**Kick-off: treadmill gait trainer with two powered leg orthoses**

Rehabilitation clinics order these trainers from us singly. Today two therapists move a patient's legs by hand on a treadmill and tire within minutes. The machine should do that work and leave one therapist free to watch. Plan for 30 a year.

**Patient**
- Up to 135 kg, 1.50 to 1.80 m tall, hips 370 to 430 mm wide. A limp leg weighs up to 22 kg.
- Arrives in a wheelchair up to 650 mm wide and 25 kg, and reaches the walking position without being lifted by hand.

**Walking**
- Belt speed up to 3 km/h, legs in step with it.
- Hip 20° back to 40° forward, knee 0 to 70°.
- Up to 60 kg of body weight taken off, steadily, while the pelvis rises and falls 40 mm.
- Toes must not drag.
- A handhold on each side takes 600 N.
- About 1.4 million steps a year, with two service visits.

**Therapist**
- Can sit close beside either leg; allow 135 kg.
- Has an emergency stop within reach there, and another on the machine.
- If power fails, can lower the patient and move the legs alone.

**Site**
- Everything, including whatever swings out or is set down for the wheelchair, fits a room of 5.0 by 3.5 m with a 2.6 m ceiling.
- No more than 1,000 kg on the floor, without the patient.
- 230 V single phase, 2,500 W, to IEC 60601-1.

**Given parts**
- A 37 inch patient screen (VESA 200, M6) and a 19 inch touch display for the therapist (VESA 100, M4).

We are a sheet-metal, welding and machining shop. We have no injection moulds and won't get any for this volume, and two fitters build each machine.

The designer's answer:

I start with the bodies. The hip sits at about 0.53 of a person's height, and thigh and shank are about 0.245 and 0.246 of it. With 25 mm shoes, patients of 1.50 to 1.80 m put their hips 820 to 980 mm above the belt, with thighs of 368 to 441 mm and shanks of 369 to 443 mm. With about 4 kg of spreader, the hoist lifts 1,367 N.

### From the chair to the belt

The patient must be picked up at the front of the belt and carried back to the leg drives. A portal over the belt would be stiff, but its posts would stand about 700 mm either side of the middle, where the therapist needs to sit. So I put one tower behind the patient, with a boom forward over his head. Both sides stay open.

A fixed drop point loses too. The chair stands 600 mm in front of the hip axes, and there is no height under the boom for a rope to swing that far. The rope therefore drops from a trolley that travels 600 mm. The rope pulls the trolley back with its full 1,367 N; a self-locking 2,500 N actuator holds it.

The boom is two steel tubes, 60 x 120 x 3. With the trolley right forward the load hangs 1.49 m from the front support: 1,367 x 1.49 / 2 = 1,018 N m per tube, over 32,000 mm³, is 32 MPa. The load point is 1,330 mm in front of the tower and the front feet are at 1,700 mm, so the load stays inside the feet.

The rope is 5 mm and breaks at 17.7 kN, 13 times the load. It bends at every step, so sheaves and drum are 125 mm, 25 rope diameters. A 4 mm rope on smaller sheaves would save height, but has only 8.3 times and a shorter life. The winch needs 1,367 x 0.0625 = 85 N m. Its 120:1 gear gives 1.27 x 120 x 0.67 = 102 N m.

An aluminium ramp 1,200 mm long, 752 mm between its kerbs, climbs the 154 mm to the base.

### Weight off, steadily

A 60 kg counterweight would relieve the patient, but at 1.5 steps a second and 20 mm either way it is accelerated at 1.8 m/s² and adds about 107 N of ripple. I use a moving sheave on two springs instead. Together they have 12 N/mm, which the rope feels as 3 N/mm, so the same motion gives 60 N even uncorrected. A ball screw shifts the springs' other end to steady this ripple and the leg carriage's push as one sum. Relief of 60 kg, with the spreader, loads this screw with 2 x 631 = 1,262 N; its drive is rated at 1,400 N.

### Legs that rise with the pelvis

The legs hang on a carriage on the tower. Rigid, it would fight the pelvis. The lift can't follow either: it moves at 20 mm/s, and the pelvis reaches 190. So the carriage floats. It weighs an estimated 129 kg, or 1,265 N. Two 475 N gas springs carry 950 N extended and up to 1,140 N pushed in, and two coil springs on the lift's yoke carry the rest at 5 N/mm. The yoke can push up but never pull down, so a leg that lands on something isn't crushed by the screw. The float is 30 mm down and at least 50 mm up from any setting of the lift.

Each leg slides 135 mm sideways on a cross beam, by handwheel. Thigh and shank slide to length and clamp. A spring at the ankle lifts the toes through a pad over the shoe and straps that clip over the pad.

### The hip drive

The hip must hold the leg raised. A 22 kg leg with its centre 0.43 m down gives 93 N m when level, and 12 kg of orthosis at 0.5 m gives 59. At 40° forward that is 152 x 0.643 = 98 N m.

A gear and motor on the hip axis would stack about 170 mm outside the joint plates. With the legs closed in that reaches 478 mm from the middle, where the handrail's pole has to stand. A ball screw lying in the hip arm keeps the joint narrow. The motor turns its nut through a 2:1 toothed belt: 1.27 x 2 x 2π / 0.005 x 0.88 = 2.8 kN, on a 45 mm lever. As the lever swings this gives 91 N m fully back, 104 fully raised and up to 126 between, with 150 at peak. The knee has the same unit at 1:1, for 45 N m. Neither has a brake, so staff can push a dead leg aside.

### Belt, rails and wiring

A patient's feet drag on the deck with about 0.3 x 1,350 = 405 N, or 16 N m at the 80 mm drive roller. The drive gives 33 N m and 3.5 km/h.

The handrails ride on the carriage and swing aside for transfer. At 600 N on the grip, 650 mm out, the 40 x 4 pole sees 390 N m over 3,710 mm³, or 105 MPa, and about 120 at its stop screw's hole. The patient screen hangs on a post at the front corner and swings 90° clear of the ramp.

Mains passes a medical isolation transformer. Leg cables hang in loops between tower and carriage, with slack for the lift, and run on in conduit to each hip arm, with slack for the width. Motors, rails, screws, bearings, drives and displays are bought.

### Thirty a year

Frames are sawn and lasered steel, welded. Base, tower and boom bolt together, so each can be handled alone, and the lift's rail seats are milled after the tower is welded. The skin is mostly 2 mm aluminium: over some 7 m² it saves about 70 kg against steel. Joint plates and links are 7075, cut and milled. Large covers are vacuum-formed ABS with 3° of draft; smaller ones with bosses inside are printed in PA12. Neither needs an injection mould.

The fitters weld the base, drop in deck, rollers and belt as one cassette, put on the side covers, bolt on the tower, and fit lift, electrical plate and hoist. Front panels, boom, cross beam and legs follow, then the other covers. For a new rope, the boom lid comes off with six screws, the roof with four and the rear panel with ten.

### Check

- **Patient 135 kg:** winch and boom met by calculation, the winch with 102 N m against 85, the boom with 32 MPa against the 235 at which even mild steel yields, which leaves room for its own weight; the hoist still gets a proof load.
- **Height 1.50 to 1.80 m:** met. Hip axes go from 752 to 1,052 mm over the belt, thighs from 340 to 460, shanks from 300 to 460. Head room is 1,955 mm, so a 1.80 m patient can be raised only about 130 mm, and much above 1.9 m nobody fits.
- **Hips 370 to 430 mm:** met, 329 to 479 mm with the handrails latched.
- **Wheelchair:** width met, 752 mm; the climb with one therapist missed; the transfer by hoist is to be tested. The slope is 1:8, so 160 kg takes a push of about 200 N. A gentler ramp would be longer and heavier to carry away. A chair can run back on one therapist there, so a hand winch with a load brake, inside the tower where no shoe can strike it, must draw it up and let it down. Its mounting, the strap's way out of the tower and a crank within reach have to be worked out.
- **3 km/h:** met by the belt, 3.5; the legs keeping step at that speed is to be tested.
- **Joint angles:** met one by one, at 25° back, 55° forward and 80° of knee. With the longest leg right back, a knee bent past about 45° brings the shoe against the tower, so the controller bars it from 40°. Holding a straight leg at 40° is close to the continuous rating: to be tested.
- **60 kg relief:** force met, about 660 N; steadiness missed through the carriage (next line), and to be tested.
- **40 mm of pelvis motion:** range met, 80. The carriage's inertia is a weak spot: 129 kg x 1.8 m/s², less 5 N/mm x 20 mm from the springs, leaves about 130 N on the pelvis at each turn, so how freely it follows is to be tested. A counterweight lost for 107 N. With the rails on the tower (see the handhold) the carriage is about 39 kg lighter and leaves 90 x 1.8 - 100 = 62 N, which lifts the pelvis just as the relief springs slacken by 60 N. At 1 step a second, or 0.8 m/s², it presses down with 100 - 90 x 0.8 = 28 N instead and the two add up to 88 N, so the controller moves the relief screw to steady the sum of both at every pace, and not the rope alone. It reckons the carriage's share from the pelvis's height, which the spring sensor and the screw's encoder give. For 88 N the screw moves 88 / 6 = 15 mm either way, at 92 of its 250 mm/s. While the rails ride on the carriage it can't cancel the 130 N: at full relief the springs have 10 mm left before they rest on their guides, good for 60 N, and 70 N stay. Even with the rails on the tower, at 0.5 steps a second the carriage presses down with 100 - 90 x 0.2 = 82 N, and at full relief 22 N of that stay, so the spring guides must become 22 / 6 = 4 mm shorter. Sideways the pelvis is held, which walking doesn't want: a sprung slide between carriage and cross beam, to let legs and back rest sway together, has yet to be worked out.
- **Toe lift:** to be tested.
- **Handhold 600 N:** pole met, as 120 MPa is about half of mild steel's yield, a firm hold missed; arm and hinge to be proof-loaded. The rails share the carriage's float, so they sink 30 to 60 mm when leaned on: a weak spot. A stumbling patient needs a firm hold, so they must hinge on the tower; arms and gas springs then have to be worked out again.
- **1.4 million steps:** to be tested. I estimate 1.3 million bends at full relief, so the rope is renewed at each visit, after 0.7 million, and the clinic must inspect it monthly in between.
- **Therapist's seat:** padded ledges on steel seats both sides; 135 kg to be proof-loaded. A handrail set low passes less than 0.7 m over the pad and gets in the way. That stays open until the tower-hung rails get a lower stop that clears a seated therapist.
- **Stops:** met on the machine and at both seats, with one on the tower and one on each handrail, all in series. The handrails' knobs stand about 1.05 m over the pads as drawn, some 0.45 m above a seated shoulder. With the left handrail's alone, a therapist on the right seat would have to reach across the patient, so the right one has its own, for one more cord to the tower.
- **Power failure:** a handle on the tower opens the winch brake and a centrifugal brake governs the descent; the unbraked legs are pushed by hand. Both to be tested.
- **Room:** met, 4.06 m long with the ramp, 3.03 m wide with both rails out, 2.31 m high. Hinged on the tower, the rails swing out from another point, so that width must be checked again.
- **1,000 kg:** estimated at 700 to 800, ramp included; to be weighed.
- **2,500 W and IEC 60601-1:** the belt takes about 810 W at rated torque. With the 48 V and 24 V supplies at their full 1,500 and 240 W that makes 2,550 W before losses, so the controller must cap the sum; total draw and compliance to be tested.
- **Displays:** met, on their VESA patterns.

The model that follows still lacks the chair winch, the tower-hung rails, the sideways slide and the shorter spring guides. I hold its release for the first two, because they keep people from harm. In the walk that it shows, the relief screw still steadies the rope alone.

design.py (build123d, millimetres) builds the pieces and their assembly, and ends with product, the parts list, where each made piece names the folder of its shop programs. Its other words: bodies: what moves as one, the first standing still; joins: how the copies of a body hold; joints: a tree, each at 0 in the pose drawn; stops: copies that meet at the end of a range; loops: pins that close a linkage; couples: gears, screws, belts and cables; springs: their two ends; cables: drawn only; order: each copy with the way it comes from, and how far; show: about six seconds of the product at work; carries: the load of its use; yearly: how many are made in a year; spec: the ratings, loads, sizes and flows of such a product; drives: what moves each axis; tools: tool points with their payload; harnesses: wires and cables with their ends, holds and runs, cut to length. Part 1 of 8:

FILE: design.py
"""Treadmill gait trainer: base, tower, hoist, two powered leg orthoses, handrails and screens."""

import functools
import math
from typing import NamedTuple

from build123d import *

# x runs across the belt, y toward the tower, whose front is y = 0. Right is +x, left is -x.

X, Y, Z = Vector(1, 0, 0), Vector(0, 1, 0), Vector(0, 0, 1)
SIDES = {"right": 1, "left": -1}
CUT, KEEP = Mode.SUBTRACT, Mode.INTERSECT
HERE = Location()
PITCH = {3: 0.5, 4: 0.7, 5: 0.8, 6: 1, 8: 1.25, 10: 1.5, 12: 1.75, 16: 2}
CLEARANCE = {3: 3.4, 3.5: 4, 4: 4.5, 5: 5.5, 6: 6.6, 8: 9, 10: 11, 12: 13.5}
COARSE_CLEARANCE = {4: 4.8}  # ISO 273 coarse, for long rows of screws
BEARINGS = {"6201": (12, 32, 10), "7201": (12, 32, 10), "6203": (17, 40, 12), "6204": (20, 47, 14), "7905": (25, 42, 9)}
RIVET_NUT = {4: (6, 9), 5: (7, 10), 6: (9, 12), 8: (11, 14)}  # hole, and length as set
DOWEL_SEAT = {6: 5.97, 10: 9.97}  # reamed for a pressed m6 pin
DOWEL_SLIP, DOWEL_ROOM, DOWEL_DEPTH = 6.02, 12, 9  # the hole for the free end of a 6 mm pin, and how deep the other end is pressed
K6 = 0.01  # on the journal of a turning inner ring
LEAD_IN = 0.5
EDGE_BREAK = 0.3  # on open cut edges of pieces that are too large to tumble
PRESS = 0.04
SEATS = {number: round(sizes[1] - 0.02, 2) for number, sizes in BEARINGS.items()}  # N7, for outer rings in aluminium

# Base frame; tubes are (width, height, wall)
RAIL, BEARER, CROSS_MEMBER, APRON_BEAM = (50, 60, 4), (50, 50, 4), (60, 40, 4), (50, 70, 3)
FRAME_Z, RAIL_X, RAIL_Y, BEARER_Y = 20, 395, (-2094, 700), (-1340, -40)
RAIL_TOP, RAIL_OUT = FRAME_Z + RAIL[1], RAIL_X + RAIL[0] / 2
CROSS_Y = (-1250, -650)
RIB_Y, RIB_T, RIB_HOLE = (-1300, -850, -400, 100, 560), 5, (130, 40)
SEAT_W, SEAT_Y, SEAT_T = 160, (-1410, 600), 5
SEAT_WINDOW, SEAT_WINDOW_PITCH = (44, 100), (72, 125)
FOOT_X, FOOT_Y, FOOT_LUG, FOOT_LUG_Z = 460, (-1700, -600, 640), (70, 60, 15), 36

# Treadmill
BELT_W, BELT_T, BELT_OPEN = 650, 2, (340, -1410)
ROLLER_D, ROLLER_WALL, ROLLER_HALF, ROLLER_SEAT, ROLLER_Z = 80, 4, 337, 73, 106
ROLLER_END_D, ROLLER_TAPER_L = 79, 150  # the crown that centres the belt
DRIVE_Y, IDLER_Y, TAKE_UP = 80, -1450, 10
AXLE_D, AXLE_HALF, AXLE_SHOULDER, AXLE_FLATS, FORK_T = 35, 410, 325, 15, 20
DECK_Y, DECK_T = (-1400, 20), 16
DECK_TOP = RAIL_TOP + BEARER[1] + DECK_T
BELT_MOTOR, BRACKET_T, BRACKET_W, MOTOR_TAKE_UP, JACK_LUG_T = (321, 396, 175), 6, 150, 12, 10
ROLLER_PULLEY_D, MOTOR_PULLEY_D, PULLEY_W, RIBS, RIB_PITCH = 120, 48, 28, 10, 2.34  # ISO 9982 PJ

# Base covers, pads and apron
BASE_HALF, BASE_Y, COVER_SEAM_Y, COVER_NOSE_Y = 668, (-2100, 760), 30, -1535
SKIRT_Z, STRIP_Z, BOLSTER_Z, COVER_WALL, DRAFT = 15, 150, 220, 4, 3
BOLSTER_X, BOLSTER_Y, BOLSTER_R, BASE_CORNER_R = (413, 448), (-1522, -1440), 14, 150
PAD, PAD_X, PAD_Y, PAD_R, PAD_BOARD = (196, 1360, 60), 551, -740, 45, (160, 1320, 12)
APRON_T, APRON_Z = 4, RAIL_TOP + APRON_BEAM[1]
FRONT_PLATE_ROOM = 2  # at each end, to the apron's folded sides
RAMP_L, RAMP_HALF, RAMP_T, RAMP_KERB, RAMP_RIB_X = 1200, 380, 4, 46, (-270, 0, 270)  # for a wheelchair
RAMP_SLOPE, RAMP_HEAD_Y = math.degrees(math.asin(APRON_Z / RAMP_L)), RAIL_Y[0] - APRON_T

# Tower
TOWER_HALF, TOWER_D, TOWER_Z, SHOULDER, CORNER_R = 410, 640, (152, 2314), 90, 60
PANEL_T, SEAM, CORNER_Y, HATCH_Z, ROOF_HALF = 2, 1, 100, 456, 260
SLOT_X, SLOT_W = 163, 22
VENTS, VENT_PITCH, VENT, VENT_AT = 30, 14, (85, 7), (360, 535)
STOP_AT, SWITCH_AT, INLET_AT = (205, 1027), (205, 262), (390, 258)
DISPLAY_GLAND_AT = (420, 1285)
FRONT_COLUMN, COLUMN, SIDE_TIE, SPINE, STUB = (60, 60, 5), (60, 60, 4), (80, 40, 3), (100, 40, 4), (30, 30, 3)
COLUMN_X, COLUMN_Y, COLUMN_Z = 298, (190, 608), (90, 2162)
COLUMN_FRONT, COLUMN_BACK = COLUMN_Y[0] - COLUMN[1] / 2, COLUMN_Y[0] + COLUMN[1] / 2
TIE_Z, SIDE_TIE_Z, SIDE_TIE_Y, TIE_ROW = (700, 1855, 2132), (330, HATCH_Z, 1340, 2120), (70, 630), 9
FLANGE, FLANGE_T, FRAME_PAD_T, DOWEL_X = (670, 60), 10, 20, 190
FRONT_STRIP = (640, 44, 6)
SILL_Z = TOWER_Z[0] + FRONT_STRIP[1] / 2  # a steel sill backs the panels where the belt runs in under them

# Boom
BOOM_Z, BOOM_HALF, BOOM_TAPER, GUSSET, BOOM_LIP = 2190, 272, 4, (570, 1930), 35  # the gusset's heel clears the handrail hinges at the top of lift and float
BOOM_L = 1700
BOOM_SLOT, BOOM_SLOT_W = (-1400, -705), 50
SLOT_TAIL_Y, SLOT_TAIL_W = -615, 22  # the drop sheave's rim runs in the slot, and on into this narrow tail
BOOM_BEAM, BOOM_BEAM_X, BOOM_BEAM_Y = (60, 120, 3), 100, (-1690, 630)
BOOM_MID = BOOM_Z + PANEL_T + BOOM_BEAM[1] / 2
BOOM_WEB_Z = BOOM_MID - 40

# Hoist and relief unit
# Rope: 7x19 galvanised, grade 1960, breaking load 17.7 kN. Inspect it monthly to ISO 4309; renew it at both yearly service visits, after 0.7 million steps.
ROPE_D, ROPE_Y, SHEAVE_D, SHEAVE_W, DRUM_D, DRUM_W = 5, 310, 125, 18, 125, 56
ROPE_GROOVE_R, ROPE_GROOVE_ANGLE, DRUM_RIM, DRUM_BORE = 3, 45, DRUM_D + 18, DRUM_D - 22
HOIST_PLATE, HOIST_PLATE_Z, HOIST_PLATE_T = 250, (1290, 2155), 12
RELIEF_X, RELIEF_Z, RODS_APART, ROD_D, ROD_L, ROD_SEAT = 20, 1400, 203, 20, 406, 21
END_BLOCK_T, SLIDER_T, RELIEF_GAP, RELIEF_SQUEEZE = 30, 42, 30, 50
RELIEF_SPAN = ROD_L - 2 * ROD_SEAT
SPRING_SEAT, SPRING_GUIDE, RELIEF_BUFFER_L = (44, 3), (21, 28), 60
RELIEF_SPRING = dict(wire=5, outer=40, active_coils=24, free_length=279, fitted_length=RELIEF_SPAN - 2 * (RELIEF_GAP + SLIDER_T + SPRING_SEAT[1]))
SPRING_GUIDE_L = RELIEF_SPRING["fitted_length"] - RELIEF_SQUEEZE - RELIEF_BUFFER_L
TRACK_ROLLER_D, OUTRIGGER_X, OUTRIGGER_H, SHEAVE_RIM = 26, 17.5, 100, SHEAVE_D + 9
ROPE_GUARD_X, AXLE_COLLAR = SHEAVE_RIM / 2 + 4.5, (20, 34, 10)
WINCH_X, WINCH_Y, WINCH_Z = 45, 372, 1995
HEAD_SHEAVE_X, HEAD_SHEAVE_Y, SHEAVE_GAP = -24, 270, 3  # roof and lid lie so close over the rims that a slack rope stays in its grooves
SHEAVE_Z = TOWER_Z[1] - PANEL_T - SHEAVE_GAP - SHEAVE_RIM / 2
RELEASE_AT, RELEASE_PULL, BRAKE_PIVOT = (404, 1827), 20, -192  # emergency lowering

# Trolley in the boom
TROLLEY_TRAVEL = (-390, 210)  # from over a wheelchair on the belt to over the hip axes
TROLLEY_HALF, TROLLEY_T, TROLLEY_ROLLER_Y, TROLLEY_PIN_Y, TROLLEY_AXLE_HALF, SHEAVE_WINDOW = (54, 90), 20, 70, 102, 38, (13, SHEAVE_RIM / 2 + SHEAVE_GAP)
TROLLEY_NOSE, NUT_WINDOW = 108, (17, 26)
TRACK, TRACK_Y, TRACK_PLAY = (20, 8), (-1382, -572), 0.5
TRACK_Z = SHEAVE_Z - (AXLE_FLATS + TROLLEY_T) / 2
RAM_PIN_Y, ROPE_STOP_T, ROPE_STOP_Z, STOPPER, EYE_TOP = 185, 20, BOOM_Z - 7, (50, 10), 46.5
BARRIER, BARRIER_X, BARRIER_Y, BOOM_CLIP_Y = (12, 32, 16), 18, (-660, -1445), range(-540, 461, 200)

# Spreader and harness
DROP_Y, SPREADER_Z, SPREADER_YAW, HOIST_TRAVEL = -940, 2120, 15, 900
SPREADER, SPREADER_WAIST, ARCH_T, ARCH_EYE, ARCH_EYE_D = (392, 200, 12), 120, 8, (120, -55), 14
HOOK_WIRE, HOOK_R, HOOK_DROP = 8, 14, 62
WEBBING, WEBBING_T, RISER_L, RISER_LEAN = 38, 2, 545, 9.5
ADJUSTER_Z, ADJUSTER_L, ADJUSTER_WALL, RISER_TAIL = -335, 36, 3, 55  # pulled through its adjuster, a riser shortens by up to 230
VEST, VEST_Z, VEST_R, VEST_T = (370, 248), (-880, -610), 65, 4
LEG_LOOP_X, LEG_LOOP_Z, LEG_LOOP, LOOP_LAP, LOOP_PAD = 70, -1130, (50, 4), 54, (76, 10)
GIRTH_Z, SIDE_BUCKLE_Y, BUCKLE_SLOT = (76, 184), -20, 25
FEET_AT, LIFTER_STRAP_L, LIFTER_STRAP_SPLAY = (165, -960), 160, 40

# Size 25 profile rails, screw drives and 60 mm servo flange
GUIDE_RAIL, GUIDE_BLOCK, GUIDE_H, GUIDE_HOLES, GUIDE_PITCH = (23, 22), (48, 84), 40, 35, 60
SCREW_D, JOURNAL_D, SCREW_H, BLOCK_TOP, BLOCK_T, NUT = 16, 12, 35, 23, 25, (28, 38)
MOTOR_SQUARE, MOTOR_PILOT, MOTOR_PCD, MOTOR_SHAFT, MOTOR_L, BRAKED_MOTOR_L, GEAR_MOTOR_L = 60, 50, 70, (14, 30), 110, 145, 210
MOTOR_BELOW, MOTOR_MOUNT_T, COUPLING = 83, 12, (30, 35)

# Lift carriage and cross beam
PLATE_T = 15
LIFT, FLOAT = (-260, 40), (-30, 50)  # the screw sets the hip height, and the carriage floats about it with the pelvis
CARRIAGE_Z, LIFT_BLOCK_Z, LIFT_RAIL_Z, LIFT_RAIL_L, LIFT_NUT_Z = (1260, 1490), (1302, 1448), 1270, 700, (1325, 1373)
RAIL_PAD, RAIL_PAD_T, RAIL_STOP, RAIL_BUFFER_D = (30, 15, LIFT_RAIL_L + 20), 12, (20, 10), 40
CARRIAGE_Y = COLUMN_FRONT - RAIL_PAD_T - GUIDE_H
CARRIAGE_ROOM = 4  # on each side, to the welded side ties that the carriage runs between
CARRIAGE_HALF = TOWER_HALF - PANEL_T - SIDE_TIE[0] - CARRIAGE_ROOM
FLOAT_X, FLOAT_BUFFER, FLOAT_LUG, YOKE_HALF, SLIDE_PAD = 62, (30, 60), (44, 60, 20), (86, 25), (80, 20, 15)
FLOAT_SPRING = dict(wire=3.5, outer=42, active_coils=10, free_length=148, fitted_length=FLOAT_BUFFER[1] - FLOAT[0])
FLOAT_LUG_Z = LIFT_NUT_Z[1] + FLOAT_SPRING["fitted_length"]
GAS_X, GAS_Y, GAS_Z = 230, 140, (TIE_Z[0] - 10, CARRIAGE_Z[1] - 15)
BEAM_HALF, BEAM_Y, BEAM_Z, WIDTH_RAIL_L, WIDTH_RAILS_APART = 455, -160, (1280, 1490), 880, 120
BEAM_MID, SHELF_Y, SHELF_TOP = sum(BEAM_Z) / 2, (-215, -20), BEAM_Z[1] + PLATE_T
WIDTH_TRAVEL = 135
BACK_PAD, BACK_AT, BACK_PLATE_T, BACK_TRAVEL = (240, 110, 30), (0, -530, 1255), 10, 80
BACK_BAR_H, BACK_PINS_Y, PELVIS_STRAP_L = 60, (100, 160), 280
HOSE_Y, HOSE_Z = -190, (1528, 1558, 1588)
HOSE_BRACKET_AT = {"shelf": (HOSE_Y, SHELF_TOP), "inner": (CARRIAGE_Y - PLATE_T / 2 - 25, CARRIAGE_Z[1])}

# Leg orthosis
LEG_X, HIP_Y, HIP_Z = 395, -730, 1160
THIGH, THIGH_RANGE, SHANK, SHANK_RANGE, KNEE_BEND = 430, (340, 460), 310, (300, 460), 22
HIP_RANGE, KNEE_RANGE, ANKLE_SWING = (-25, 55), (0, 80), 20
CHEEK_IN, LINK_W, HUB_R, SHAFT_D = 33, 50, 24, 22
CHEEK_OUT = CHEEK_IN + PLATE_T
LEVER, HALF_SWING, TRUNNION, KNEE_TURN = 45, 40, (215, 40), 96  # the knee's linkage is the hip's, turned
HIP_BIAS = 6  # gives the ram more leverage with the leg raised
HIP_LEVER, KNEE_LEVER = 90 + sum(HIP_RANGE) / 2 + HIP_BIAS, 90 + KNEE_TURN - sum(KNEE_RANGE) / 2
PIN_D, NEEDLE, EYE_R, EYE_W, EYE_L, CELL, RAM_L, BALL_LEAD = 10, (14, 12), 11, 14, 75, (26, 30), 230, 5
NEEDLE_SEAT = 13.97  # R6, for a drawn cup
FORK_W, FORK_FLOOR = EYE_W + 0.4, {"hip": 20, "knee": 13.5}
HOUSING_T, MOTOR_PAD_T, BELT_CENTRES, TOOTH_PITCH, PULLEY_L = 24, 8, 65, 5, 20
TORQUE_FORK, FORK_JAW_Z = (38, 24, 10), (-22, -12)  # width, depth and hub; from the load cell's foot
NUT_Z = -56  # the ball nut's outer end, from the trunnion
TEETH = {"hip": (17, 34), "knee": (24, 24)}
JOINT_BOARD, JOINT_BOARD_HOLES, BOARD_TURN, BOARD_GAP, BOARD_T = ((-18, 93), 40), (28, 88), 25, 5, 1.6
JOINT_SOCKETS = ((70, 10), (70, -2))
ARM = [(-43, -22, 28), (150, -88, 500), (503, -160, 70), (503, 315, 20), (315, 315, 30), (235, 135, 190), (-43, 55, 40)]
ARM_WINDOWS = [[(110, -38, 12), (185, -62, 12), (185, 85, 12), (110, 68, 12)], [(245, -75, 15), (465, -118, 30), (465, 55, 15), (245, 55, 15)], [(250, 95, 12), (455, 95, 15), (455, 280, 15), (340, 280, 15)]]
PAN_RIM, PAN_ROOM, PAN_R, SHELL, BAND_T = 3, 20, 12, 2.5, 1.5
HIP_CAP = (56, 25)
THIGH_CAP_BEVEL = 3  # under the cap's rear edge: the rod eye passes it right up to the hip's forward stop
STEM_T, STEM_L, JAW_Z, JAW_Y, SLIDE_PLAY, THIGH_LEVER_Z = 20, 258, (203, 288), (5, 24), 0.15, 272
SCALE, SCALE_Z = (16, 150, 1), -110
KNEE_BEVEL, JAW_TOP, JAW_BEVEL = 28, 276, 12  # the shortest thigh swings back past the hip plates
KNEE_PLATE = [(28, -46, 34), (28, JAW_Z[1] - KNEE_BEVEL, 6), (28 - KNEE_BEVEL, JAW_Z[1], 6), (-28, JAW_Z[1], 6), (-82, 228, 15), (-82, 60, 40), (-52, -46, 22)]
KNEE_COVER = [(70, -105, 30), (70, 320, 30), (-178, 320, 62), (-178, 125, 70), (-114, 18, 120), (-74, -105, 36)]
KNEE_COVER_BACK = [(-30, -130), (90, -130), (90, 340), (-50, 340), (-50, 245, 60), (-8, 170, 60), (-8, 75, 30), (34, 30, 34), (34, -50, 38), (-30, -50, 12)]
KNEE_COVER_HALF, KNEE_COVER_R, KNEE_RIB, KNEE_CABLE_Y, KNEE_GLAND_Z = 60, 22, (18, 4), -132, 302
KNEE_COVER_HOLES = ((-10, -15, 9), (-32, -16, 4), (-66, -12, 4))  # y, z and diameter
SHANK_BAR, SHANK_BAR_L, SHANK_STEM, SHANK_FRONT, CLAMP_PLATE_T, SHANK_LEVER_Z = (20, 30), 272, 247, -25, 5, -217
ANKLE_STOP_R, ANKLE_STOP_D, CLEVIS_HALF, FOOT_ROD_AT, FOOT_ROD_D, FOOT_REACH = 20, 6, 14, (52, -24), 12, 110
PAD_HINGE_X, PAD_HINGE_L, PAD_OFFSET = -95, 28, 23  # the foot pad folds over from beside the leg to above the shoe
ANKLE_POSTS = (Vector(30, -8, 47), Vector(30, -34, -24))
ANKLE_HOOK = 4.5
ANKLE_SPRING = dict(wire=2.5, outer=15, active_coils=21, free_length=55, fitted_length=round((ANKLE_POSTS[0] - ANKLE_POSTS[1]).length - 2 * ANKLE_HOOK, 1))
LIFTER = [(SHANK_FRONT, -214), (SHANK_FRONT, -162, 24), (-130, -118, 12), (-156, -21)]
BRACKET_BAR, LADDER, SHORT_LADDER_L, LADDER_SPLAY, BUCKLE_AT, BUCKLE_TAIL = (15, 12), (22, 230, 4), 120, 32, 95, 115
CUFF_X, CUFF_T, LINER_T, CUFF_FLAT, CUFF_LIP = 175, 3, 6, 20, 35
CUFF_BAR, CUFF_PLATE = (20, 22), (36, 18, 2)
CUFFS = {"thigh": (82, 85), "calf": (72, 80), "shank": (60, 80)}  # half width and height
PULL_STRAP_L = 330
THIGH_CUFF_Z, CALF_CUFF_Z, ANKLE_CUFF_Z = 95, -140, 42

# Handrails
HINGE_AT, HINGE_TURN, SWING = (238, -125, 1590), 25, (-7, 53)
LATCH_TRAVEL = (-6.5, 3.5)  # from where the pin rides on the post
SLEEVE, SLEEVE_L, BUSH_FLANGE, BUSH_L, TUBE_Z, SWING_STOP_Z = (60, 60, 6), 250, 5, 20, (30, 220), 212
LATCH_PIN_D, POLE_KEY, POLE_KEY_Z, KEY_SLOT, KEY_SLOTS = 12, (12, 5), (110, 665), (30, 6), 12
ARM_TUBE, ARM_TUBE_R, ARM_LEVEL_Y = (32, 4), 64, -525
POLE_AT, POLE, POLE_R, POLE_TOP, HANDRAIL_Z, HANDRAIL_L, HANDRAIL_TURN = (545, -650, 1400), (40, 4), 80, 1932, 1255, 620, 27
POLE_TRAVEL, PENDANT_AT = (-260, 25), 470
HINGE_COVER, HINGE_COVER_Z, CLAMP_COVER_W, CLAMP_COVER_X, CLAMP_COVER_Z, COVER_R = (86, 104), (-36, 278), 96, (-38, 122), (-19, 270), 10

# Screen post and displays
POST_AT, POST, POST_L, POST_FLANGE, POST_PAD = (585, -1875), (100, 3), 612, (142, 10), 130
MAST, MAST_Z, SCREEN_ARM, SCREEN_ARM_Z, SCREEN_ARM_L, SCREEN_SWING = (60, 4), (350, 1108), (50, 3), 1077, 920, 90
ARM_CLIP_Y, ARM_CLIP_R = (-130, -460), 30
COLLAR_D, COLLAR_T, COLLAR_FLAT, UPRIGHT = 106, 15, 45, (40, 8)
COLLAR_SEAT_W = 11  # the clamp screw's flat seat, milled in from the rim
SCREEN, SCREEN_MID, SCREEN_VESA, SOUND_BAR_H = (835, 478, 45), (-690, 1428), 200, 48
DISPLAY, DISPLAY_AT, DISPLAY_VESA, DISPLAY_PLATE_T = (420, 340, 45), (-775, 294, 1340), 100, 6

# Electrical plate and its units: width, height, depth and places (x, z)
GEAR_PLATE_Z, GEAR_PLATE_T, UNIT_FOOT = (280, 1115), 6, 3.5
GEAR_Y = COLUMN_BACK + GEAR_PLATE_T
UNITS = {
    "Transformer": (200, 170, 150, [(-150, 385)]),
    "Motor supply": (130, 170, 100, [(50, 385)]),
    "Belt drive": (85, 170, 150, [(200, 385)]),
    "Terminal strip": (130, 60, 50, [(-185, 595)]),
    "Earth bar": (130, 20, 30, [(-185, 682)]),
    "Control supply": (45, 120, 100, [(-70, 595)]),
    "Contactor": (45, 85, 90, [(20, 595), (100, 595)]),
    "Safety relay": (45, 120, 100, [(200, 595)]),
    "Display computer": (150, 100, 60, [(-175, 790)]),
    "Controller": (130, 100, 90, [(0, 790)]),
    "Servo drive": (44, 150, 110, [(x, 1020) for x in range(-210, 211, 70)]),
}
MAINS, POWER, PAIR, QUAD, MOTOR_PLUG = "pluggable 5.08 3", "pluggable 5.08 2", "pluggable 3.81 2", "pluggable 3.81 4", "Mini-Fit 2x5"
SOCKETS = {MAINS: (15.3, 15, 8), POWER: (10.2, 15, 8), PAIR: (8.4, 11, 6), QUAD: (16, 11, 6), "pluggable 3.81 8": (31.3, 11, 6), MOTOR_PLUG: (22.2, 9.6, 9), "ferrule": (4, 4, 8), "RJ45": (11.9, 6.9, 13)}  # RJ45 to IEC 60603-7
PORTS = {  # on each unit's face: plug, x, z
    "Transformer": {"in": (MAINS, -60, -50), "out": (MAINS, -60, 30)},
    "Motor supply": {"in": (MAINS, 40, -30), **{f"out {k}": (POWER, 16 * (k - 4), 30) for k in range(1, 8)}, "trolley": (POWER, -48, 65)},
    "Belt drive": {"in": (MAINS, -20, 60), "STO": (QUAD, 25, 68), "bus in": ("RJ45", 20, 30), "motor": (MOTOR_PLUG, 0, -30)},
    "Terminal strip": {"earth": ("ferrule", -48, 0), "in": (MAINS, -20, 0), "out": (MAINS, 10, 0), "fused": (MAINS, 40, 0)},
    "Earth bar": {name: ("ferrule", 16 * (k - 3), 0) for k, name in enumerate(("supply", "left hatch", "left panel", "rear panel", "frame", "right panel", "right hatch"))},
    "Control supply": {"in": (MAINS, 0, -40), **{f"out {k}": (PAIR, 0, 64 - 20 * k) for k in range(1, 5)}},
    "Contactor": {"in": (MAINS, -9, 26), "coil": (QUAD, 11, 26), "out 1": (MAINS, 0, 0), "out 2": (MAINS, 0, -26)},
    "Safety relay": {"pendant": ("pluggable 3.81 8", 0, 48), "stop": (QUAD, 8, 24), "supply": (PAIR, -12, 24), "state": (QUAD, -10, 0), "STO": (QUAD, 10, 0), "coil 1": (QUAD, 10, -24), "coil 2": (QUAD, -10, -24), "belt STO": (QUAD, 10, -48), "right stop": (QUAD, -10, -48)},
    "Display computer": {"operator": ("RJ45", -50, 20), "patient": ("RJ45", -20, -20), "supply": (PAIR, 40, -20), "network": ("RJ45", 40, 20)},
    "Controller": {"network": ("RJ45", -40, 0), "bus": ("RJ45", -20, 30), "supply": (PAIR, -20, -30), "CAN": (QUAD, 35, 10), "relay": (QUAD, 35, -25), "trolley": (QUAD, -48, 36), "hoist limit": (QUAD, 35, 36)},
    "Servo drive": {"motor": (MOTOR_PLUG, 0, 55), "bus in": ("RJ45", 0, 20), "bus out": ("RJ45", 0, -10), "supply": (POWER, 0, -45), "STO in": (QUAD, 11, -26), "STO out": (QUAD, -11, -26)},
}
INTERFACE_BOARD, INTERFACE_AT = (130, 90), (175, 790)
INTERFACE_SOCKETS = [(42, -34), (-44, -34), (-46, 36), (-26, 36), (26, 36), (46, 36), (56, 21), (56, 5)]
CABLE_BAR, CABLE_BAR_Y, CABLE_BAR_Z, LACING = (24, 3), 470, (500, 900, 1200), range(-234, 235, 12)
EARTH_TAB_Y, EARTH_TAB_Z = 430, {"inlet": 300, "hatch": 393, "frame": 660, "panel": 720}

# Frames of the sub-assemblies
RELIEF_AT = Pos(RELIEF_X, COLUMN_BACK + HOIST_PLATE_T + SCREW_H, RELIEF_Z)
LIFT_SCREW_AT = Pos(0, COLUMN_BACK - SPINE[1] - SCREW_H, LIFT_NUT_Z[0] + LIFT[0]) * Rot(0, 0, 180)
LIFT_SPAN = LIFT_NUT_Z[1] - LIFT_NUT_Z[0] + LIFT[1] - LIFT[0]
YOKE_PAD_AT = Plane((0, SCREW_H - SLIDE_PAD[2] - 0.5, (LIFT_NUT_Z[1] - LIFT_NUT_Z[0]) / 2), -X, Y).location
WIDTH_SPAN = 2 * CHEEK_IN + WIDTH_TRAVEL
WIDTH_SCREW_AT = {s: Plane((s * (LEG_X + CHEEK_IN), BEAM_Y - SCREW_H, BEAM_MID), -s * Z, -s * X).location for s in (1, -1)}
LIFT_RAIL_AT = [Plane((s * COLUMN_X, COLUMN_FRONT - RAIL_PAD_T, LIFT_RAIL_Z), Z, -Y).location for s in (1, -1)]
LIFT_BLOCK_AT = [rail * Pos(z - LIFT_RAIL_Z, 0, 0) for rail in LIFT_RAIL_AT for z in LIFT_BLOCK_Z]
WIDTH_RAIL_AT = [Plane((0, BEAM_Y, BEAM_MID + s * WIDTH_RAILS_APART / 2), X, -Y).location for s in (1, -1)]
WINCH_AT = Plane((WINCH_X, WINCH_Y, WINCH_Z), Y, X).location
TROLLEY_AT = Pos(0, DROP_Y + SHEAVE_D / 2, TRACK_Z)
TROLLEY_PAD_AT = [Plane((s * TROLLEY_HALF[0], 0, 0), s * Y, s * X).location for s in (1, -1)]
BARRIER_AT = [Pos(BARRIER_X, y, BOOM_Z) for y in BARRIER_Y]
CHEEK_AT = {s: Pos(s * BOOM_HALF, 0, 0) * Rot(0, 0, -s * BOOM_TAPER) for s in (1, -1)}
BELT_MOTOR_AT = Plane(BELT_MOTOR, Y, X).location
HIP_AT = {s: Pos(s * LEG_X, HIP_Y, HIP_Z) for s in (1, -1)}
SPREADER_AT = Pos(0, DROP_Y, SPREADER_Z) * Rot(0, 0, SPREADER_YAW)
POST_FOOT = Pos(*POST_AT, APRON_Z + APRON_T)
APRON_GLAND_AT = Pos(PAD_X, POST_AT[1] + 160, APRON_Z + APRON_T)
RAMP_AT = Pos(0, BASE_Y[0] - 1.5, APRON_Z + APRON_T) * Rot(RAMP_SLOPE, 0, 0)
APRON_BEAM_Y = (-1560, *(POST_AT[1] + s * (POST_PAD + APRON_BEAM[0]) / 2 for s in (1, -1)))
MOTOR_BEARER_Y = (BELT_MOTOR[1] - 45, BELT_MOTOR[1] + 45)
ALONG_X, FLIP, HALF_TURN = Plane.YZ.location, Rot(0, 180, 0), Rot(0, 0, 180)


def polar(radius, angle):
    return radius * math.cos(math.radians(angle)), radius * math.sin(math.radians(angle))


def tan(angle):
    return math.tan(math.radians(angle))


def both(value):
    return -value, value


def grid(xs, ys, zs):
    many = lambda v: v if isinstance(v, (tuple, list, range)) else [v]
    return [Vector(x, y, z) for x in many(xs) for y in many(ys) for z in many(zs)]


def bolt_circle(diameter, count, z, start=45):
    return [Vector(*polar(diameter / 2, start + k * 360 / count), z) for k in range(count)]


def on_gear_plate(x, z):
    return Plane((x, GEAR_Y, z), -X, Y).location


def on_left_side(y, z):
    return Plane((-TOWER_HALF, y, z), -Y, -X).location


def shifted(corners, by, closed=True):
    """The corners (x, y, radius) of an outline, moved to its left."""
    points, out = [Vector(*c[:2]) for c in corners], []
    for k, (point, corner) in enumerate(zip(points, corners)):
        before, after = point - points[k - 1], points[(k + 1) % len(points)] - point
        if not closed and k in (0, len(points) - 1):
            before = after = after if k == 0 else before
        a, b = Z.cross(before).normalized(), Z.cross(after).normalized()
        moved = point + (a + b) * (by / (1 + a.dot(b)))
        out.append((moved.X, moved.Y, *(r - by * math.copysign(1, a.cross(b).Z) for r in corner[2:])))
    return out


def between(a, b, distance):
    """The point so far from corner a on the way to corner b."""
    share = distance / math.dist(a[:2], b[:2])
    return a[0] + (b[0] - a[0]) * share, a[1] + (b[1] - a[1]) * share


class Screws(NamedTuple):
    """Like screws: their heads bear at the seats and face `out`; the thread starts `grip` deeper."""

    head: str
    d: float
    length: float
    grip: float
    out: Vector
    seats: list

    def at(self, *places):
        out = (Location((0, 0, 0), places[0].orientation) * Pos(self.out)).position
        return self._replace(out=out, seats=[(place * Pos(seat)).position for place in places for seat in self.seats])

    def sided(self, s):
        flip = lambda v: Vector(s * v.X, v.Y, v.Z)
        return self._replace(out=flip(self.out), seats=[flip(seat) for seat in self.seats])


def rail_screws(length):
    last = (length - 40) // 2
    return Screws("Cap", 6, 25, 13, Z, grid(range(-last, last + 1, GUIDE_PITCH), 0, 13))


def band_screws(a, b, distance):
    """Two screws through the hip arm's band into the edges of its plates."""
    out = Vector(0, b[1] - a[1], a[0] - b[0]).normalized()
    return Screws("Button", 4, 10, BAND_T, out, [seat + out * BAND_T for seat in grid(both(CHEEK_IN + PLATE_T / 2), *between(a, b, distance))])


def unit_screws(name):
    width, height = UNITS[name][:2]
    heavy = name == "Transformer"
    return Screws("Button", *((6, 10) if heavy else (4, 8)), UNIT_FOOT, Z, grid(both(width / 2 - 20) if heavy else 0, both(height / 2 + 9), UNIT_FOOT))


def cuff_screws(size):
    return Screws("Button", 6, 16, CUFF_T + CUFF_PLATE[2], -Y, grid(both(10), CUFFS[size][0] - CUFF_T - CUFF_PLATE[2], 0))


HIP_PLATE = shifted(ARM, PAN_RIM)
TOP_BAND = [between(HIP_PLATE[6], HIP_PLATE[5], 60), HIP_PLATE[5], HIP_PLATE[4], between(HIP_PLATE[3], HIP_PLATE[4], 2)]
BOTTOM_BAND = [between(HIP_PLATE[2], HIP_PLATE[3], 292), HIP_PLATE[2], HIP_PLATE[1], between(HIP_PLATE[0], HIP_PLATE[1], 100)]
ARM_CLIP_AT = Plane((CHEEK_IN, 205, 95), Z, -X).location
ARM_HOSE_AT = [Pos(x, 440, HIP_PLATE[3][1] + BAND_T) for x in both(17)]
ARM_OUTLET_AT = Plane((0, *between(HIP_PLATE[1], HIP_PLATE[2], 215)), X, band_screws(*HIP_PLATE[1:3], 0).out).location * Pos(0, 0, BAND_T)
JOINT_BOARD_AT = Rot(BOARD_TURN, 0, 0) * Plane((CHEEK_OUT + BOARD_GAP + BOARD_T, 0, 0), Y, -X).location
LIFTER_WAY = (Vector(0, *LIFTER[3]) - Vector(0, *LIFTER[2][:2])).normalized()
LADDER_AT = Plane(Vector(0, *LIFTER[3]) - LIFTER_WAY * 12, X, X.cross(LIFTER_WAY)).location * Pos(0, 0, BRACKET_BAR[1])
SADDLE_Y, SADDLE_Z = BEAM_Y - GUIDE_H - HIP_Y, BEAM_MID - HIP_Z
SHANK_BACK = SHANK_BAR[1] / 2 + SLIDE_PLAY
MAST_SEAT = POST_FLANGE[1] + POST_L

# Screwed joints of base and tower. Every screw in a moving or load-bearing metal joint goes in with threadlocker.
DECK_SCREWS = Screws("Countersunk", 6, 30, DECK_T, Z, grid(both(RAIL_X), (-1290, -890, -490, -90), DECK_TOP))
AXLE_SCREW = Screws("Cap", 8, 40, 20, -Y, grid(0, -30, 0))
TAKE_UP_SCREW = AXLE_SCREW._replace(length=50, grip=20 + TAKE_UP)
MOTOR_FOOT_SCREWS = Screws("Cap", 8, 20, BRACKET_T, Z, grid((220, 275), MOTOR_BEARER_Y, FRAME_Z + CROSS_MEMBER[1] + BRACKET_T))
JACK_SCREW = Screws("Hex", 8, 50, MOTOR_TAKE_UP + 2, -Y, grid(BELT_MOTOR[0] + BRACKET_T / 2, BELT_MOTOR[1] - BRACKET_W / 2 - 50, 86))  # threaded to its head; tensions the ribbed belt
BELT_MOTOR_SCREWS = Screws("Cap", 8, 16, BRACKET_T, Z, bolt_circle(100, 4, BRACKET_T))
FLYWHEEL_SCREW = Screws("Set", 6, 12, -1, Y, grid(0, 23, 57))
PAD_SCREWS = Screws("Wood", 4, 12, COVER_WALL, -Z, grid(PAD_X, (PAD_Y - 550, PAD_Y, PAD_Y + 550), BOLSTER_Z - COVER_WALL))
STRIP_SCREWS = Screws("Button", 5, 16, COVER_WALL, Z, grid(380, (-1340, -700, -140), STRIP_Z))
REAR_COVER_SCREWS = Screws("Button", 5, 10, COVER_WALL, Z, grid(PAD_X, (160, 500), BOLSTER_Z))
APRON_SCREWS = Screws("Button", 6, 16, APRON_T, Z, grid((-460, -300, 0, 300, 460), APRON_BEAM_Y[::2], APRON_Z + APRON_T))
RAMP_SCREWS = Screws("Button", 6, 10, RAMP_T, -Y, grid(both(RAIL_OUT + 20), RAMP_HEAD_Y - RAMP_T, 50))
FLANGE_SCREWS = Screws("Cap", 12, 25, FLANGE_T, Z, grid((-230, -150, 150, 230), 0, FLANGE_T))
CORNER_SCREWS = Screws("Button", 4, 8, PANEL_T, X, grid(TOWER_HALF, 85, SIDE_TIE_Z[:1] + SIDE_TIE_Z[2:]))
CORNER_FRONT_SCREWS = Screws("Button", 4, 8, PANEL_T, -Y, grid(300, 0, (SILL_Z, *TIE_Z[:2])))
CENTRE_SCREWS = Screws("Button", 4, 8, PANEL_T, -Y, grid(both(60), 0, (SILL_Z, TIE_Z[0])))
GUSSET_SCREWS = Screws("Button", 4, 10, 2 * PANEL_T, -Y, grid(both(60), -PANEL_T, TIE_Z[1]))
SIDE_SCREWS = Screws("Button", 4, 8, PANEL_T, X, grid(TOWER_HALF, (130, 560), [z + TIE_ROW for z in SIDE_TIE_Z[1:]]))
HATCH_SCREWS = Screws("Button", 4, 8, PANEL_T, X, grid(TOWER_HALF, (130, 560), [z - TIE_ROW for z in SIDE_TIE_Z[:2]]))
REAR_SCREWS = Screws("Button", 4, 8, PANEL_T, Y, grid(both(COLUMN_X), TOWER_D, (600, 1100, 1600, 2050)))
PLINTH_SCREWS = Screws("Button", 4, 10, 2 * PANEL_T, Y, grid(both(COLUMN_X), TOWER_D + PANEL_T, 175))
ROOF_SCREWS = Screws("Button", 4, 12, PANEL_T, Z, grid(both(BOOM_BEAM_X), (60, 560), TOWER_Z[1]))
LID_SCREWS = Screws("Button", 4, 12, PANEL_T, Z, grid(both(BOOM_BEAM_X), (-60, -850, -1640), TOWER_Z[1]))
SOFFIT_SCREWS = Screws("Button", 4, 12, PANEL_T, -Z, grid(both(BOOM_BEAM_X), (-640, -1640), BOOM_Z))
CAP_SCREW = Screws("Tapping", 3.5, 9.5, PANEL_T, Z, grid((275, 300), CORNER_Y + 14, TOWER_Z[1]))
CHEEK_SCREWS = Screws("Button", 4, 10, 0, X, [Vector(0, -63, GUSSET[1] + 60), Vector(0, -25, GUSSET[1] + 45)])
SIDE_BLANKING_SCREW = Screws("Button", 6, 16, 0, -X, grid(-TOWER_HALF, 416, 1757))
SWITCH_SCREWS = Screws("Button", 4, 12, 3, Z, grid(both(28), 0, 3))
INLET_SCREWS = Screws("Button", 4, 12, 3, Z, grid(both(85), 0, 3))
GEAR_PLATE_SCREWS = Screws("Cap", 6, 12, GEAR_PLATE_T, Y, grid(both(COLUMN_X), GEAR_Y, (400, 750, 1090)))
INTERFACE_SCREWS = Screws("Button", 3, 12, BOARD_GAP + BOARD_T, Z, grid(both(INTERFACE_BOARD[0] / 2 - 5), both(INTERFACE_BOARD[1] / 2 - 5), BOARD_T))
DISPLAY_FOOT_SCREWS = Screws("Cap", 6, 20, DISPLAY_PLATE_T + PANEL_T, -X, grid(-TOWER_HALF - DISPLAY_PLATE_T, (275, 355), DISPLAY_AT[2]))
DISPLAY_SCREWS = Screws("Cap", 4, 12, DISPLAY_PLATE_T, Y, grid(both(DISPLAY_VESA / 2), DISPLAY_PLATE_T, both(DISPLAY_VESA / 2)))  # VESA 100

# Screwed joints of hoist, lift and beam
HOIST_PLATE_SCREWS = Screws("Cap", 8, 30, HOIST_PLATE_T, Y, grid((-70, 110), COLUMN_BACK + HOIST_PLATE_T, TIE_Z[1:]))
SPINE_SCREWS = HOIST_PLATE_SCREWS._replace(seats=grid(-32, COLUMN_BACK + HOIST_PLATE_T, (1520, 1650)))
END_BLOCK_SCREWS = Screws("Cap", 8, 70, SCREW_H + BLOCK_TOP, Y, grid(both(78), BLOCK_TOP, -END_BLOCK_T / 2))
BLOCK_SCREWS = Screws("Cap", 6, 60, 48, Y, grid(both(24), 48 - SCREW_H, -BLOCK_T / 2))
MOUNT_SCREWS = Screws("Cap", 5, 25, 16, Y, grid(both(39), 16 - SCREW_H, MOTOR_MOUNT_T / 2))
LIFT_SPINE_SCREWS = [BLOCK_SCREWS.at(LIFT_SCREW_AT, LIFT_SCREW_AT * Pos(0, 0, LIFT_SPAN) * FLIP), MOUNT_SCREWS.at(LIFT_SCREW_AT * Pos(0, 0, -MOTOR_BELOW)), SPINE_SCREWS]
MOTOR_SCREWS = Screws("Cap", 5, 20, MOTOR_MOUNT_T, Z, bolt_circle(MOTOR_PCD, 4, MOTOR_MOUNT_T))
NUT_LOCK = Screws("Set", 6, 8, -4, Y, grid(0, NUT[0] / 2 + 8, 0))  # bears on the middle of a cylindrical nut
LIFT_NUT_LOCK, RELIEF_NUT_LOCK, WIDTH_NUT_LOCK = (NUT_LOCK.at(Pos(p)) for p in (Z * NUT[1] / 2, Z * (SLIDER_T - NUT[1] / 2), X * (CHEEK_IN - NUT[1] / 2)))
LOAD_PIN_SCREWS = Screws("Button", 6, 16, 6, Y, grid(both(24), BLOCK_TOP + 6, (10, SLIDER_T - 10)))
OUTRIGGER_SCREWS = Screws("Countersunk", 6, 55, SLIDER_T, -Z, grid(both(OUTRIGGER_X), (-15, 0), 0))
SHEAVE_SCREWS = Screws("Button", 4, 8, 2, Z, bolt_circle(60, 3, BEARINGS["6204"][2] / 2 + 2, 60))
SENSOR_SCREWS = Screws("Cap", 4, 12, 4, Y, grid(-82, BLOCK_TOP + 4, (SLIDER_T / 2 - 9, SLIDER_T / 2 + 9)))
WINCH_FOOT = COLUMN_BACK + HOIST_PLATE_T - WINCH_Y
WINCH_FOOT_SCREWS = Screws("Cap", 8, 30, HOIST_PLATE_T, -X, grid(WINCH_FOOT - HOIST_PLATE_T, (-75, -25, 25, 75), PLATE_T / 2))
WINCH_SCREWS = Screws("Countersunk", 6, 25, PLATE_T, Z, bolt_circle(96, 6, PLATE_T, 0))
DRUM_SCREWS = Screws("Cap", 8, 25, 12, Z, bolt_circle(44, 6, 12, 0))
END_SCREW = Screws("Cap", 8, 20, 4, Z, grid(0, 0, 4))
TROLLEY_AXLE_SCREWS = Screws("Cap", 8, 30, AXLE_FLATS, Y, grid(0, AXLE_FLATS / 2, both(27)))
ROPE_STOP_SCREWS = Screws("Cap", 6, 35, TROLLEY_T, Z, grid(0, (9 - TROLLEY_NOSE, 27 - TROLLEY_NOSE), TROLLEY_T / 2))
BARRIER_SCREWS = Screws("Button", 3, 8, PANEL_T, Z, grid(0, both(11), PANEL_T))
ARCH_SCREWS = Screws("Button", 6, 25, ARCH_T, X, grid(SPREADER[0] / 2 + ARCH_T, (-80, 0, 80), -SPREADER[2] / 2))
LIFT_BLOCK_SCREWS = Screws("Cap", 6, 22, PLATE_T, Z, grid(both(GUIDE_HOLES / 2), both(GUIDE_HOLES / 2), GUIDE_H + PLATE_T))
SADDLE_SCREWS = Screws("Cap", 6, 55, 48, Z, grid(both(GUIDE_HOLES / 2), both(GUIDE_HOLES / 2), GUIDE_H + 48))
FLOAT_LUG_SCREWS = Screws("Cap", 6, 30, PLATE_T, -Y, grid(both(12), -PLATE_T, FLOAT_LUG[2] / 2))
FLOAT_LUG_AT = [Pos(x, CARRIAGE_Y, FLOAT_LUG_Z) for x in both(FLOAT_X)]
BUFFER_STUD = Screws("Set", 8, 20, 0, Z, grid(0, 0, 0))
SLIDE_PAD_SCREWS = Screws("Countersunk", 6, 25, SLIDE_PAD[2] - 2, Z, grid(both(28), 0, SLIDE_PAD[2] - 2))
RAIL_STOP_SCREW = Screws("Cap", 6, 45, GUIDE_RAIL[1] + RAIL_STOP[1], Z, grid(rail_screws(LIFT_RAIL_L).seats[-1].X, 0, GUIDE_RAIL[1] + RAIL_STOP[1]))
ARM_ROWS = (BEAM_Z[0] + 20, BEAM_Z[1] - 55, BEAM_Z[1] - 20)
CARRIAGE_SCREWS = Screws("Cap", 8, 35, PLATE_T, Y, grid(both(SLOT_X), CARRIAGE_Y, ARM_ROWS))
BEAM_SCREWS = Screws("Cap", 8, 35, PLATE_T, -Y, grid(both(SLOT_X), BEAM_Y, (ARM_ROWS[0], BEAM_MID, ARM_ROWS[2])))
SHELF_SCREWS = Screws("Cap", 8, 35, PLATE_T, Z, grid(both(SLOT_X), -45, SHELF_TOP) + grid((-420, -310, -80, 80, 310, 420), BEAM_Y + PLATE_T / 2, SHELF_TOP))
GAS_FOOT_SCREWS = Screws("Cap", 8, 45, COLUMN_FRONT - GAS_Y + 8, -Y, grid(both(GAS_X), GAS_Y - 8, GAS_Z[0]))
GAS_HEAD_SCREWS = Screws("Cap", 8, 55, GAS_Y + 8 - CARRIAGE_Y, Y, grid(both(GAS_X), GAS_Y + 8, GAS_Z[1]))
HOSE_BRACKET_SCREWS = Screws("Button", 5, 10, 3, Z, grid(both(10), -25, 3))
BACK_ARM_SCREWS = Screws("Cap", 8, 35, PLATE_T, Y, grid(PLATE_T, BEAM_Y + PLATE_T, [BEAM_MID + z for z in (-30, 0, 30)]))

BACK_PLATE_SCREWS = Screws("Countersunk", 6, 25, BACK_PLATE_T, -Y, grid(0, -BACK_PLATE_T, (-20, 0, 20)))
PELVIS_STRAP_SCREWS = Screws("Cap", 8, 16, WEBBING_T + END_SCREW.grip, Y, grid(both(90), WEBBING_T + END_SCREW.grip, -20))

# Screwed joints of a leg
HIP_PLATE_SCREWS = Screws("Cap", 8, 30, PLATE_T, X, grid(CHEEK_OUT, SADDLE_Y - 40, [SADDLE_Z + z for z in (-60, -25, 25, 60)]))
HIP_DOWELS = grid(CHEEK_IN, SADDLE_Y - 40, [SADDLE_Z + z for z in both(75)])
KNEE_DOWELS = grid(CHEEK_IN, both(17), sum(JAW_Z) / 2)
PAN_SCREWS = Screws("Button", 4, 8, SHELL, X, [Vector(CHEEK_OUT + PAN_ROOM + SHELL, y, z) for y, z in ((55, -22), (215, -55), (470, 75), (312, 255))])
HIP_CAP_SCREWS = Screws("Tapping", 3.5, 9.5, SHELL, -Z, grid(both(14), 0, -SHELL))
TOP_BAND_SCREWS = [band_screws(HIP_PLATE[5], HIP_PLATE[6], 150), band_screws(HIP_PLATE[3], HIP_PLATE[4], 125)]
BOTTOM_BAND_SCREWS = [band_screws(HIP_PLATE[0], HIP_PLATE[1], 135), band_screws(HIP_PLATE[2], HIP_PLATE[3], 270)]
JOINT_BOARD_SCREWS = Screws("Button", 3, 12, BOARD_GAP + BOARD_T, -Z, grid(JOINT_BOARD_HOLES, 0, 0))
LEG_MOTOR_SCREWS = Screws("Cap", 5, 16, MOTOR_PAD_T, Z, bolt_circle(MOTOR_PCD, 4, HOUSING_T / 2)).at(Pos(0, -BELT_CENTRES))
NUT_SCREW = Screws("Set", 5, 6, -1, X, grid(NUT[0] / 2 + 6, 0, -36))
FORK_SCREW = Screws("Set", 6, 12, -1, X, grid(SCREW_D / 2 + 12, 0, CELL[1] + 1 + TORQUE_FORK[2] / 2))
NUT_KEEPER_SCREWS = Screws("Cap", 4, 10, 3, -Z, bolt_circle(35, 4, NUT_Z - 3))
TUBE_LOCK = Screws("Set", 4, 4, 0, Y, grid(0, 16, 6.5))
GUARD_SCREWS = Screws("Button", 3, 8, 2, Z, grid(both(29), -BELT_CENTRES, 2))
THIGH_CAP_SCREWS = Screws("Button", 4, 25, 15, -Y, grid(both(17), -43, 14))
JAW_SCREWS = Screws("Cap", 5, 25, PLATE_T, X, grid(CHEEK_OUT, both(17), (JAW_Z[0] + 12, JAW_Z[1] - KNEE_BEVEL)))
THIGH_STOP = Screws("Cap", 6, 20, 0, Y, grid(0, JAW_Y[1], sum(JAW_Z) / 2))
GLAND_BRACKET_SCREWS = Screws("Button", 5, 10, 2, -Y, grid(both(7), -JAW_Y[1] - 2, JAW_TOP - JAW_BEVEL - 7))
KNEE_COVER_SCREWS = Screws("Button", 4, 16, 8, X, [Vector(CHEEK_OUT + 8, y, z) for y, z in ((-62, 175), (-64, 28))])
SEAM_SCREWS = Screws("Button", 3, 10, SHELL + KNEE_RIB[1], -Y, grid(both(11), KNEE_COVER[3][0] - KNEE_RIB[1], 160))
CLAMP_PLATE_SCREWS = Screws("Button", 5, 16, CLAMP_PLATE_T, Y, grid(both(17.5), SHANK_BACK + CLAMP_PLATE_T, (-60, 12 - SHANK_STEM)))
SHANK_STOP = Screws("Cap", 4, 12, 0, Y, grid(0, SHANK_BAR[1] / 2, SHANK_BAR_L - 25))
LIFTER_SCREWS = Screws("Button", 6, 20, BRACKET_BAR[1], -Y, grid(0, SHANK_FRONT - BRACKET_BAR[1], (-190, -204)))
LADDER_SCREW = Screws("Button", 5, 8, LADDER[2], Z, grid(0, 0, LADDER[2]))
BRACKET_SCREWS = {
    "thigh": Screws("Cap", 6, 35, CUFF_BAR[1], Y, grid(both(CHEEK_IN + PLATE_T / 2), KNEE_PLATE[0][0] + CUFF_BAR[1], 0)),
    "calf": Screws("Cap", 6, 40, CUFF_BAR[1] + CLAMP_PLATE_T, Y, grid(both(17.5), SHANK_BACK + CLAMP_PLATE_T + CUFF_BAR[1], 0)),
    "ankle": Screws("Cap", 8, 35, CUFF_BAR[1], Y, grid(0, SHANK_BAR[1] / 2 + CUFF_BAR[1], 0)),
}

# Screwed joints of handrails and post
HINGE_FOOT_H = HINGE_AT[2] - BUSH_FLANGE - SHELF_TOP
HINGE_FOOT_SCREWS = Screws("Cap", 8, 25, 12, Z, bolt_circle(76, 4, 12))
SLEEVE_COVER_SCREWS = Screws("Button", 3, 8, 4, Y, grid(0, SLEEVE[1] / 2 + 4, (70, 180)))
SLEEVE_BUSH_SCREWS = {s: Screws("Tapping", 3.5, 13, SLEEVE[2] + 0.2, -X, grid(-SLEEVE[0] / 2, -17.5 * s, (10, SLEEVE_L - 10))) for s in (1, -1)}
KEY_TURN = {s: Rot(0, 0, -45 * s) for s in (1, -1)}  # the keyway lies in the sleeve's outer rear corner
POLE_STOPS = Screws("Cap", 4, 6, 0, -Y, grid(0, -POLE[0] / 2, [POLE_AT[2] - HANDRAIL_Z + z for z in (SLEEVE_L + BUSH_FLANGE + 3.55 - POLE_TRAVEL[0], -BUSH_FLANGE - 3.55 - POLE_TRAVEL[1])]))
GRIP_SCREW = Screws("Tapping", 3.5, 13, POLE[1], -Z, grid(0, 20 - HANDRAIL_L, -POLE[0] / 2))
POST_SCREWS = Screws("Cap", 8, 25, POST_FLANGE[1] + APRON_T, Z, bolt_circle(124, 4, POST_FLANGE[1]))
POST_BUSH_SCREWS = Screws("Button", 5, 12, POST[1], X, grid(POST[0] / 2, 0, (MAST_Z[0] + 10, MAST_SEAT - 15)))
BUSH_SCREW_TURNS = (HERE, Rot(0, 0, 90))
MAST_KEEPER = Screws("Cap", 4, 6, 0, -Y, grid(0, -MAST[0] / 2, MAST_SEAT - 34))  # under the collar: it keeps the mast down
COLLAR_SCREW = Screws("Cap", 6, 40, 22, Z, grid(-37, 0, 20))
COLLAR_FACE_SCREWS = Screws("Button", 5, 10, 0, -Y, [Vector(x, -COLLAR_T / 2, z) for x, z in (polar(40, angle) for angle in (100, 128, 232, 260))])
UPRIGHT_SCREWS = Screws("Cap", 6, 20, UPRIGHT[1], X, grid(COLLAR_FLAT + UPRIGHT[1], 0, both(18)))
SCREEN_SCREWS = Screws("Cap", 6, 20, UPRIGHT[1], X, grid(COLLAR_FLAT + UPRIGHT[1], 0, [SCREEN_MID[1] - SCREEN_ARM_Z + z for z in both(SCREEN_VESA / 2)]))  # VESA 200


# ---- Sketches and features

def level(z):
    """Sketch plane (x, y); extrudes up."""
    return Plane.XY.offset(z)


def side(x):
    """Sketch plane (y, z); extrudes to the right."""
    return Plane.YZ.offset(x)


def front(y):
    """Sketch plane (x, z); extrudes toward the apron."""
    return Plane.XZ.offset(-y)


def route(corners, closed=False):
    """Lines and tangent arcs through corners (point, radius)."""
    turns, edges = [], []
    for k, (point, radius) in enumerate(corners):
        if radius:
            a, b = ((corners[j % len(corners)][0] - point).normalized() for j in (k - 1, k + 1))
            half = math.acos(a.dot(b)) / 2
            turns.append((point + a * radius / math.tan(half), point + (a + b).normalized() * (radius / math.sin(half) - radius), point + b * radius / math.tan(half)))
        else:
            turns.append((point,))
    for turn, following in zip(turns, turns[1:] + turns[:closed]):
        if len(turn) == 3:
            edges.append(Edge.make_three_point_arc(*turn))
        if (following[0] - turn[-1]).length > 1e-6:
            edges.append(Edge.make_line(turn[-1], following[0]))
    return Wire(edges)


def outline(corners):
    """A face from corners (x, y) or (x, y, radius)."""
    area = sum(a[0] * b[1] - a[1] * b[0] for a, b in zip(corners, corners[1:] + corners[:1]))
    return Face(route([(Vector(*c[:2]), sum(c[2:])) for c in corners[:: 1 if area > 0 else -1]], True))


def rectangle(xs, ys, radius=0):
    return outline([(xs[0], ys[0], radius), (xs[1], ys[0], radius), (xs[1], ys[1], radius), (xs[0], ys[1], radius)])


def bent(line, thickness):
    """The section of a bent sheet that lies to the left of a line."""
    return outline(list(line) + shifted(line, thickness, False)[::-1])


def wrapped(circles):
    """The face inside a band drawn anticlockwise round circles (x, y, radius)."""
    pairs = list(zip(circles, circles[1:] + circles[:1]))
    normals = [math.degrees(math.atan2(b[1] - a[1], b[0] - a[0]) - math.acos((a[2] - b[2]) / math.dist(a[:2], b[:2]))) for a, b in pairs]
    rim, edges = lambda c, angle: Vector(*c[:2]) + Vector(*polar(c[2], angle)), []
    for k, (a, b) in enumerate(pairs):
        start, sweep_angle = normals[k - 1], (normals[k] - normals[k - 1]) % 360
        edges += [Edge.make_three_point_arc(*(rim(a, start + sweep_angle * f) for f in (0, 0.5, 1))), Edge.make_line(rim(a, normals[k]), rim(b, normals[k]))]
    return Face(Wire(edges))


def block(xs, ys, zs, radius=0, mode=Mode.ADD):
    extrude(level(zs[0]) * rectangle(xs, ys, radius), zs[1] - zs[0], mode=mode)


def boss(diameter, points, way, length, mode=Mode.ADD):
    add([Solid.make_cylinder(diameter / 2, length, Plane(Vector(point), z_dir=way)) for point in points], mode=mode)


def drill(diameter, points, way, depth):
    boss(diameter, points, way, depth, CUT)
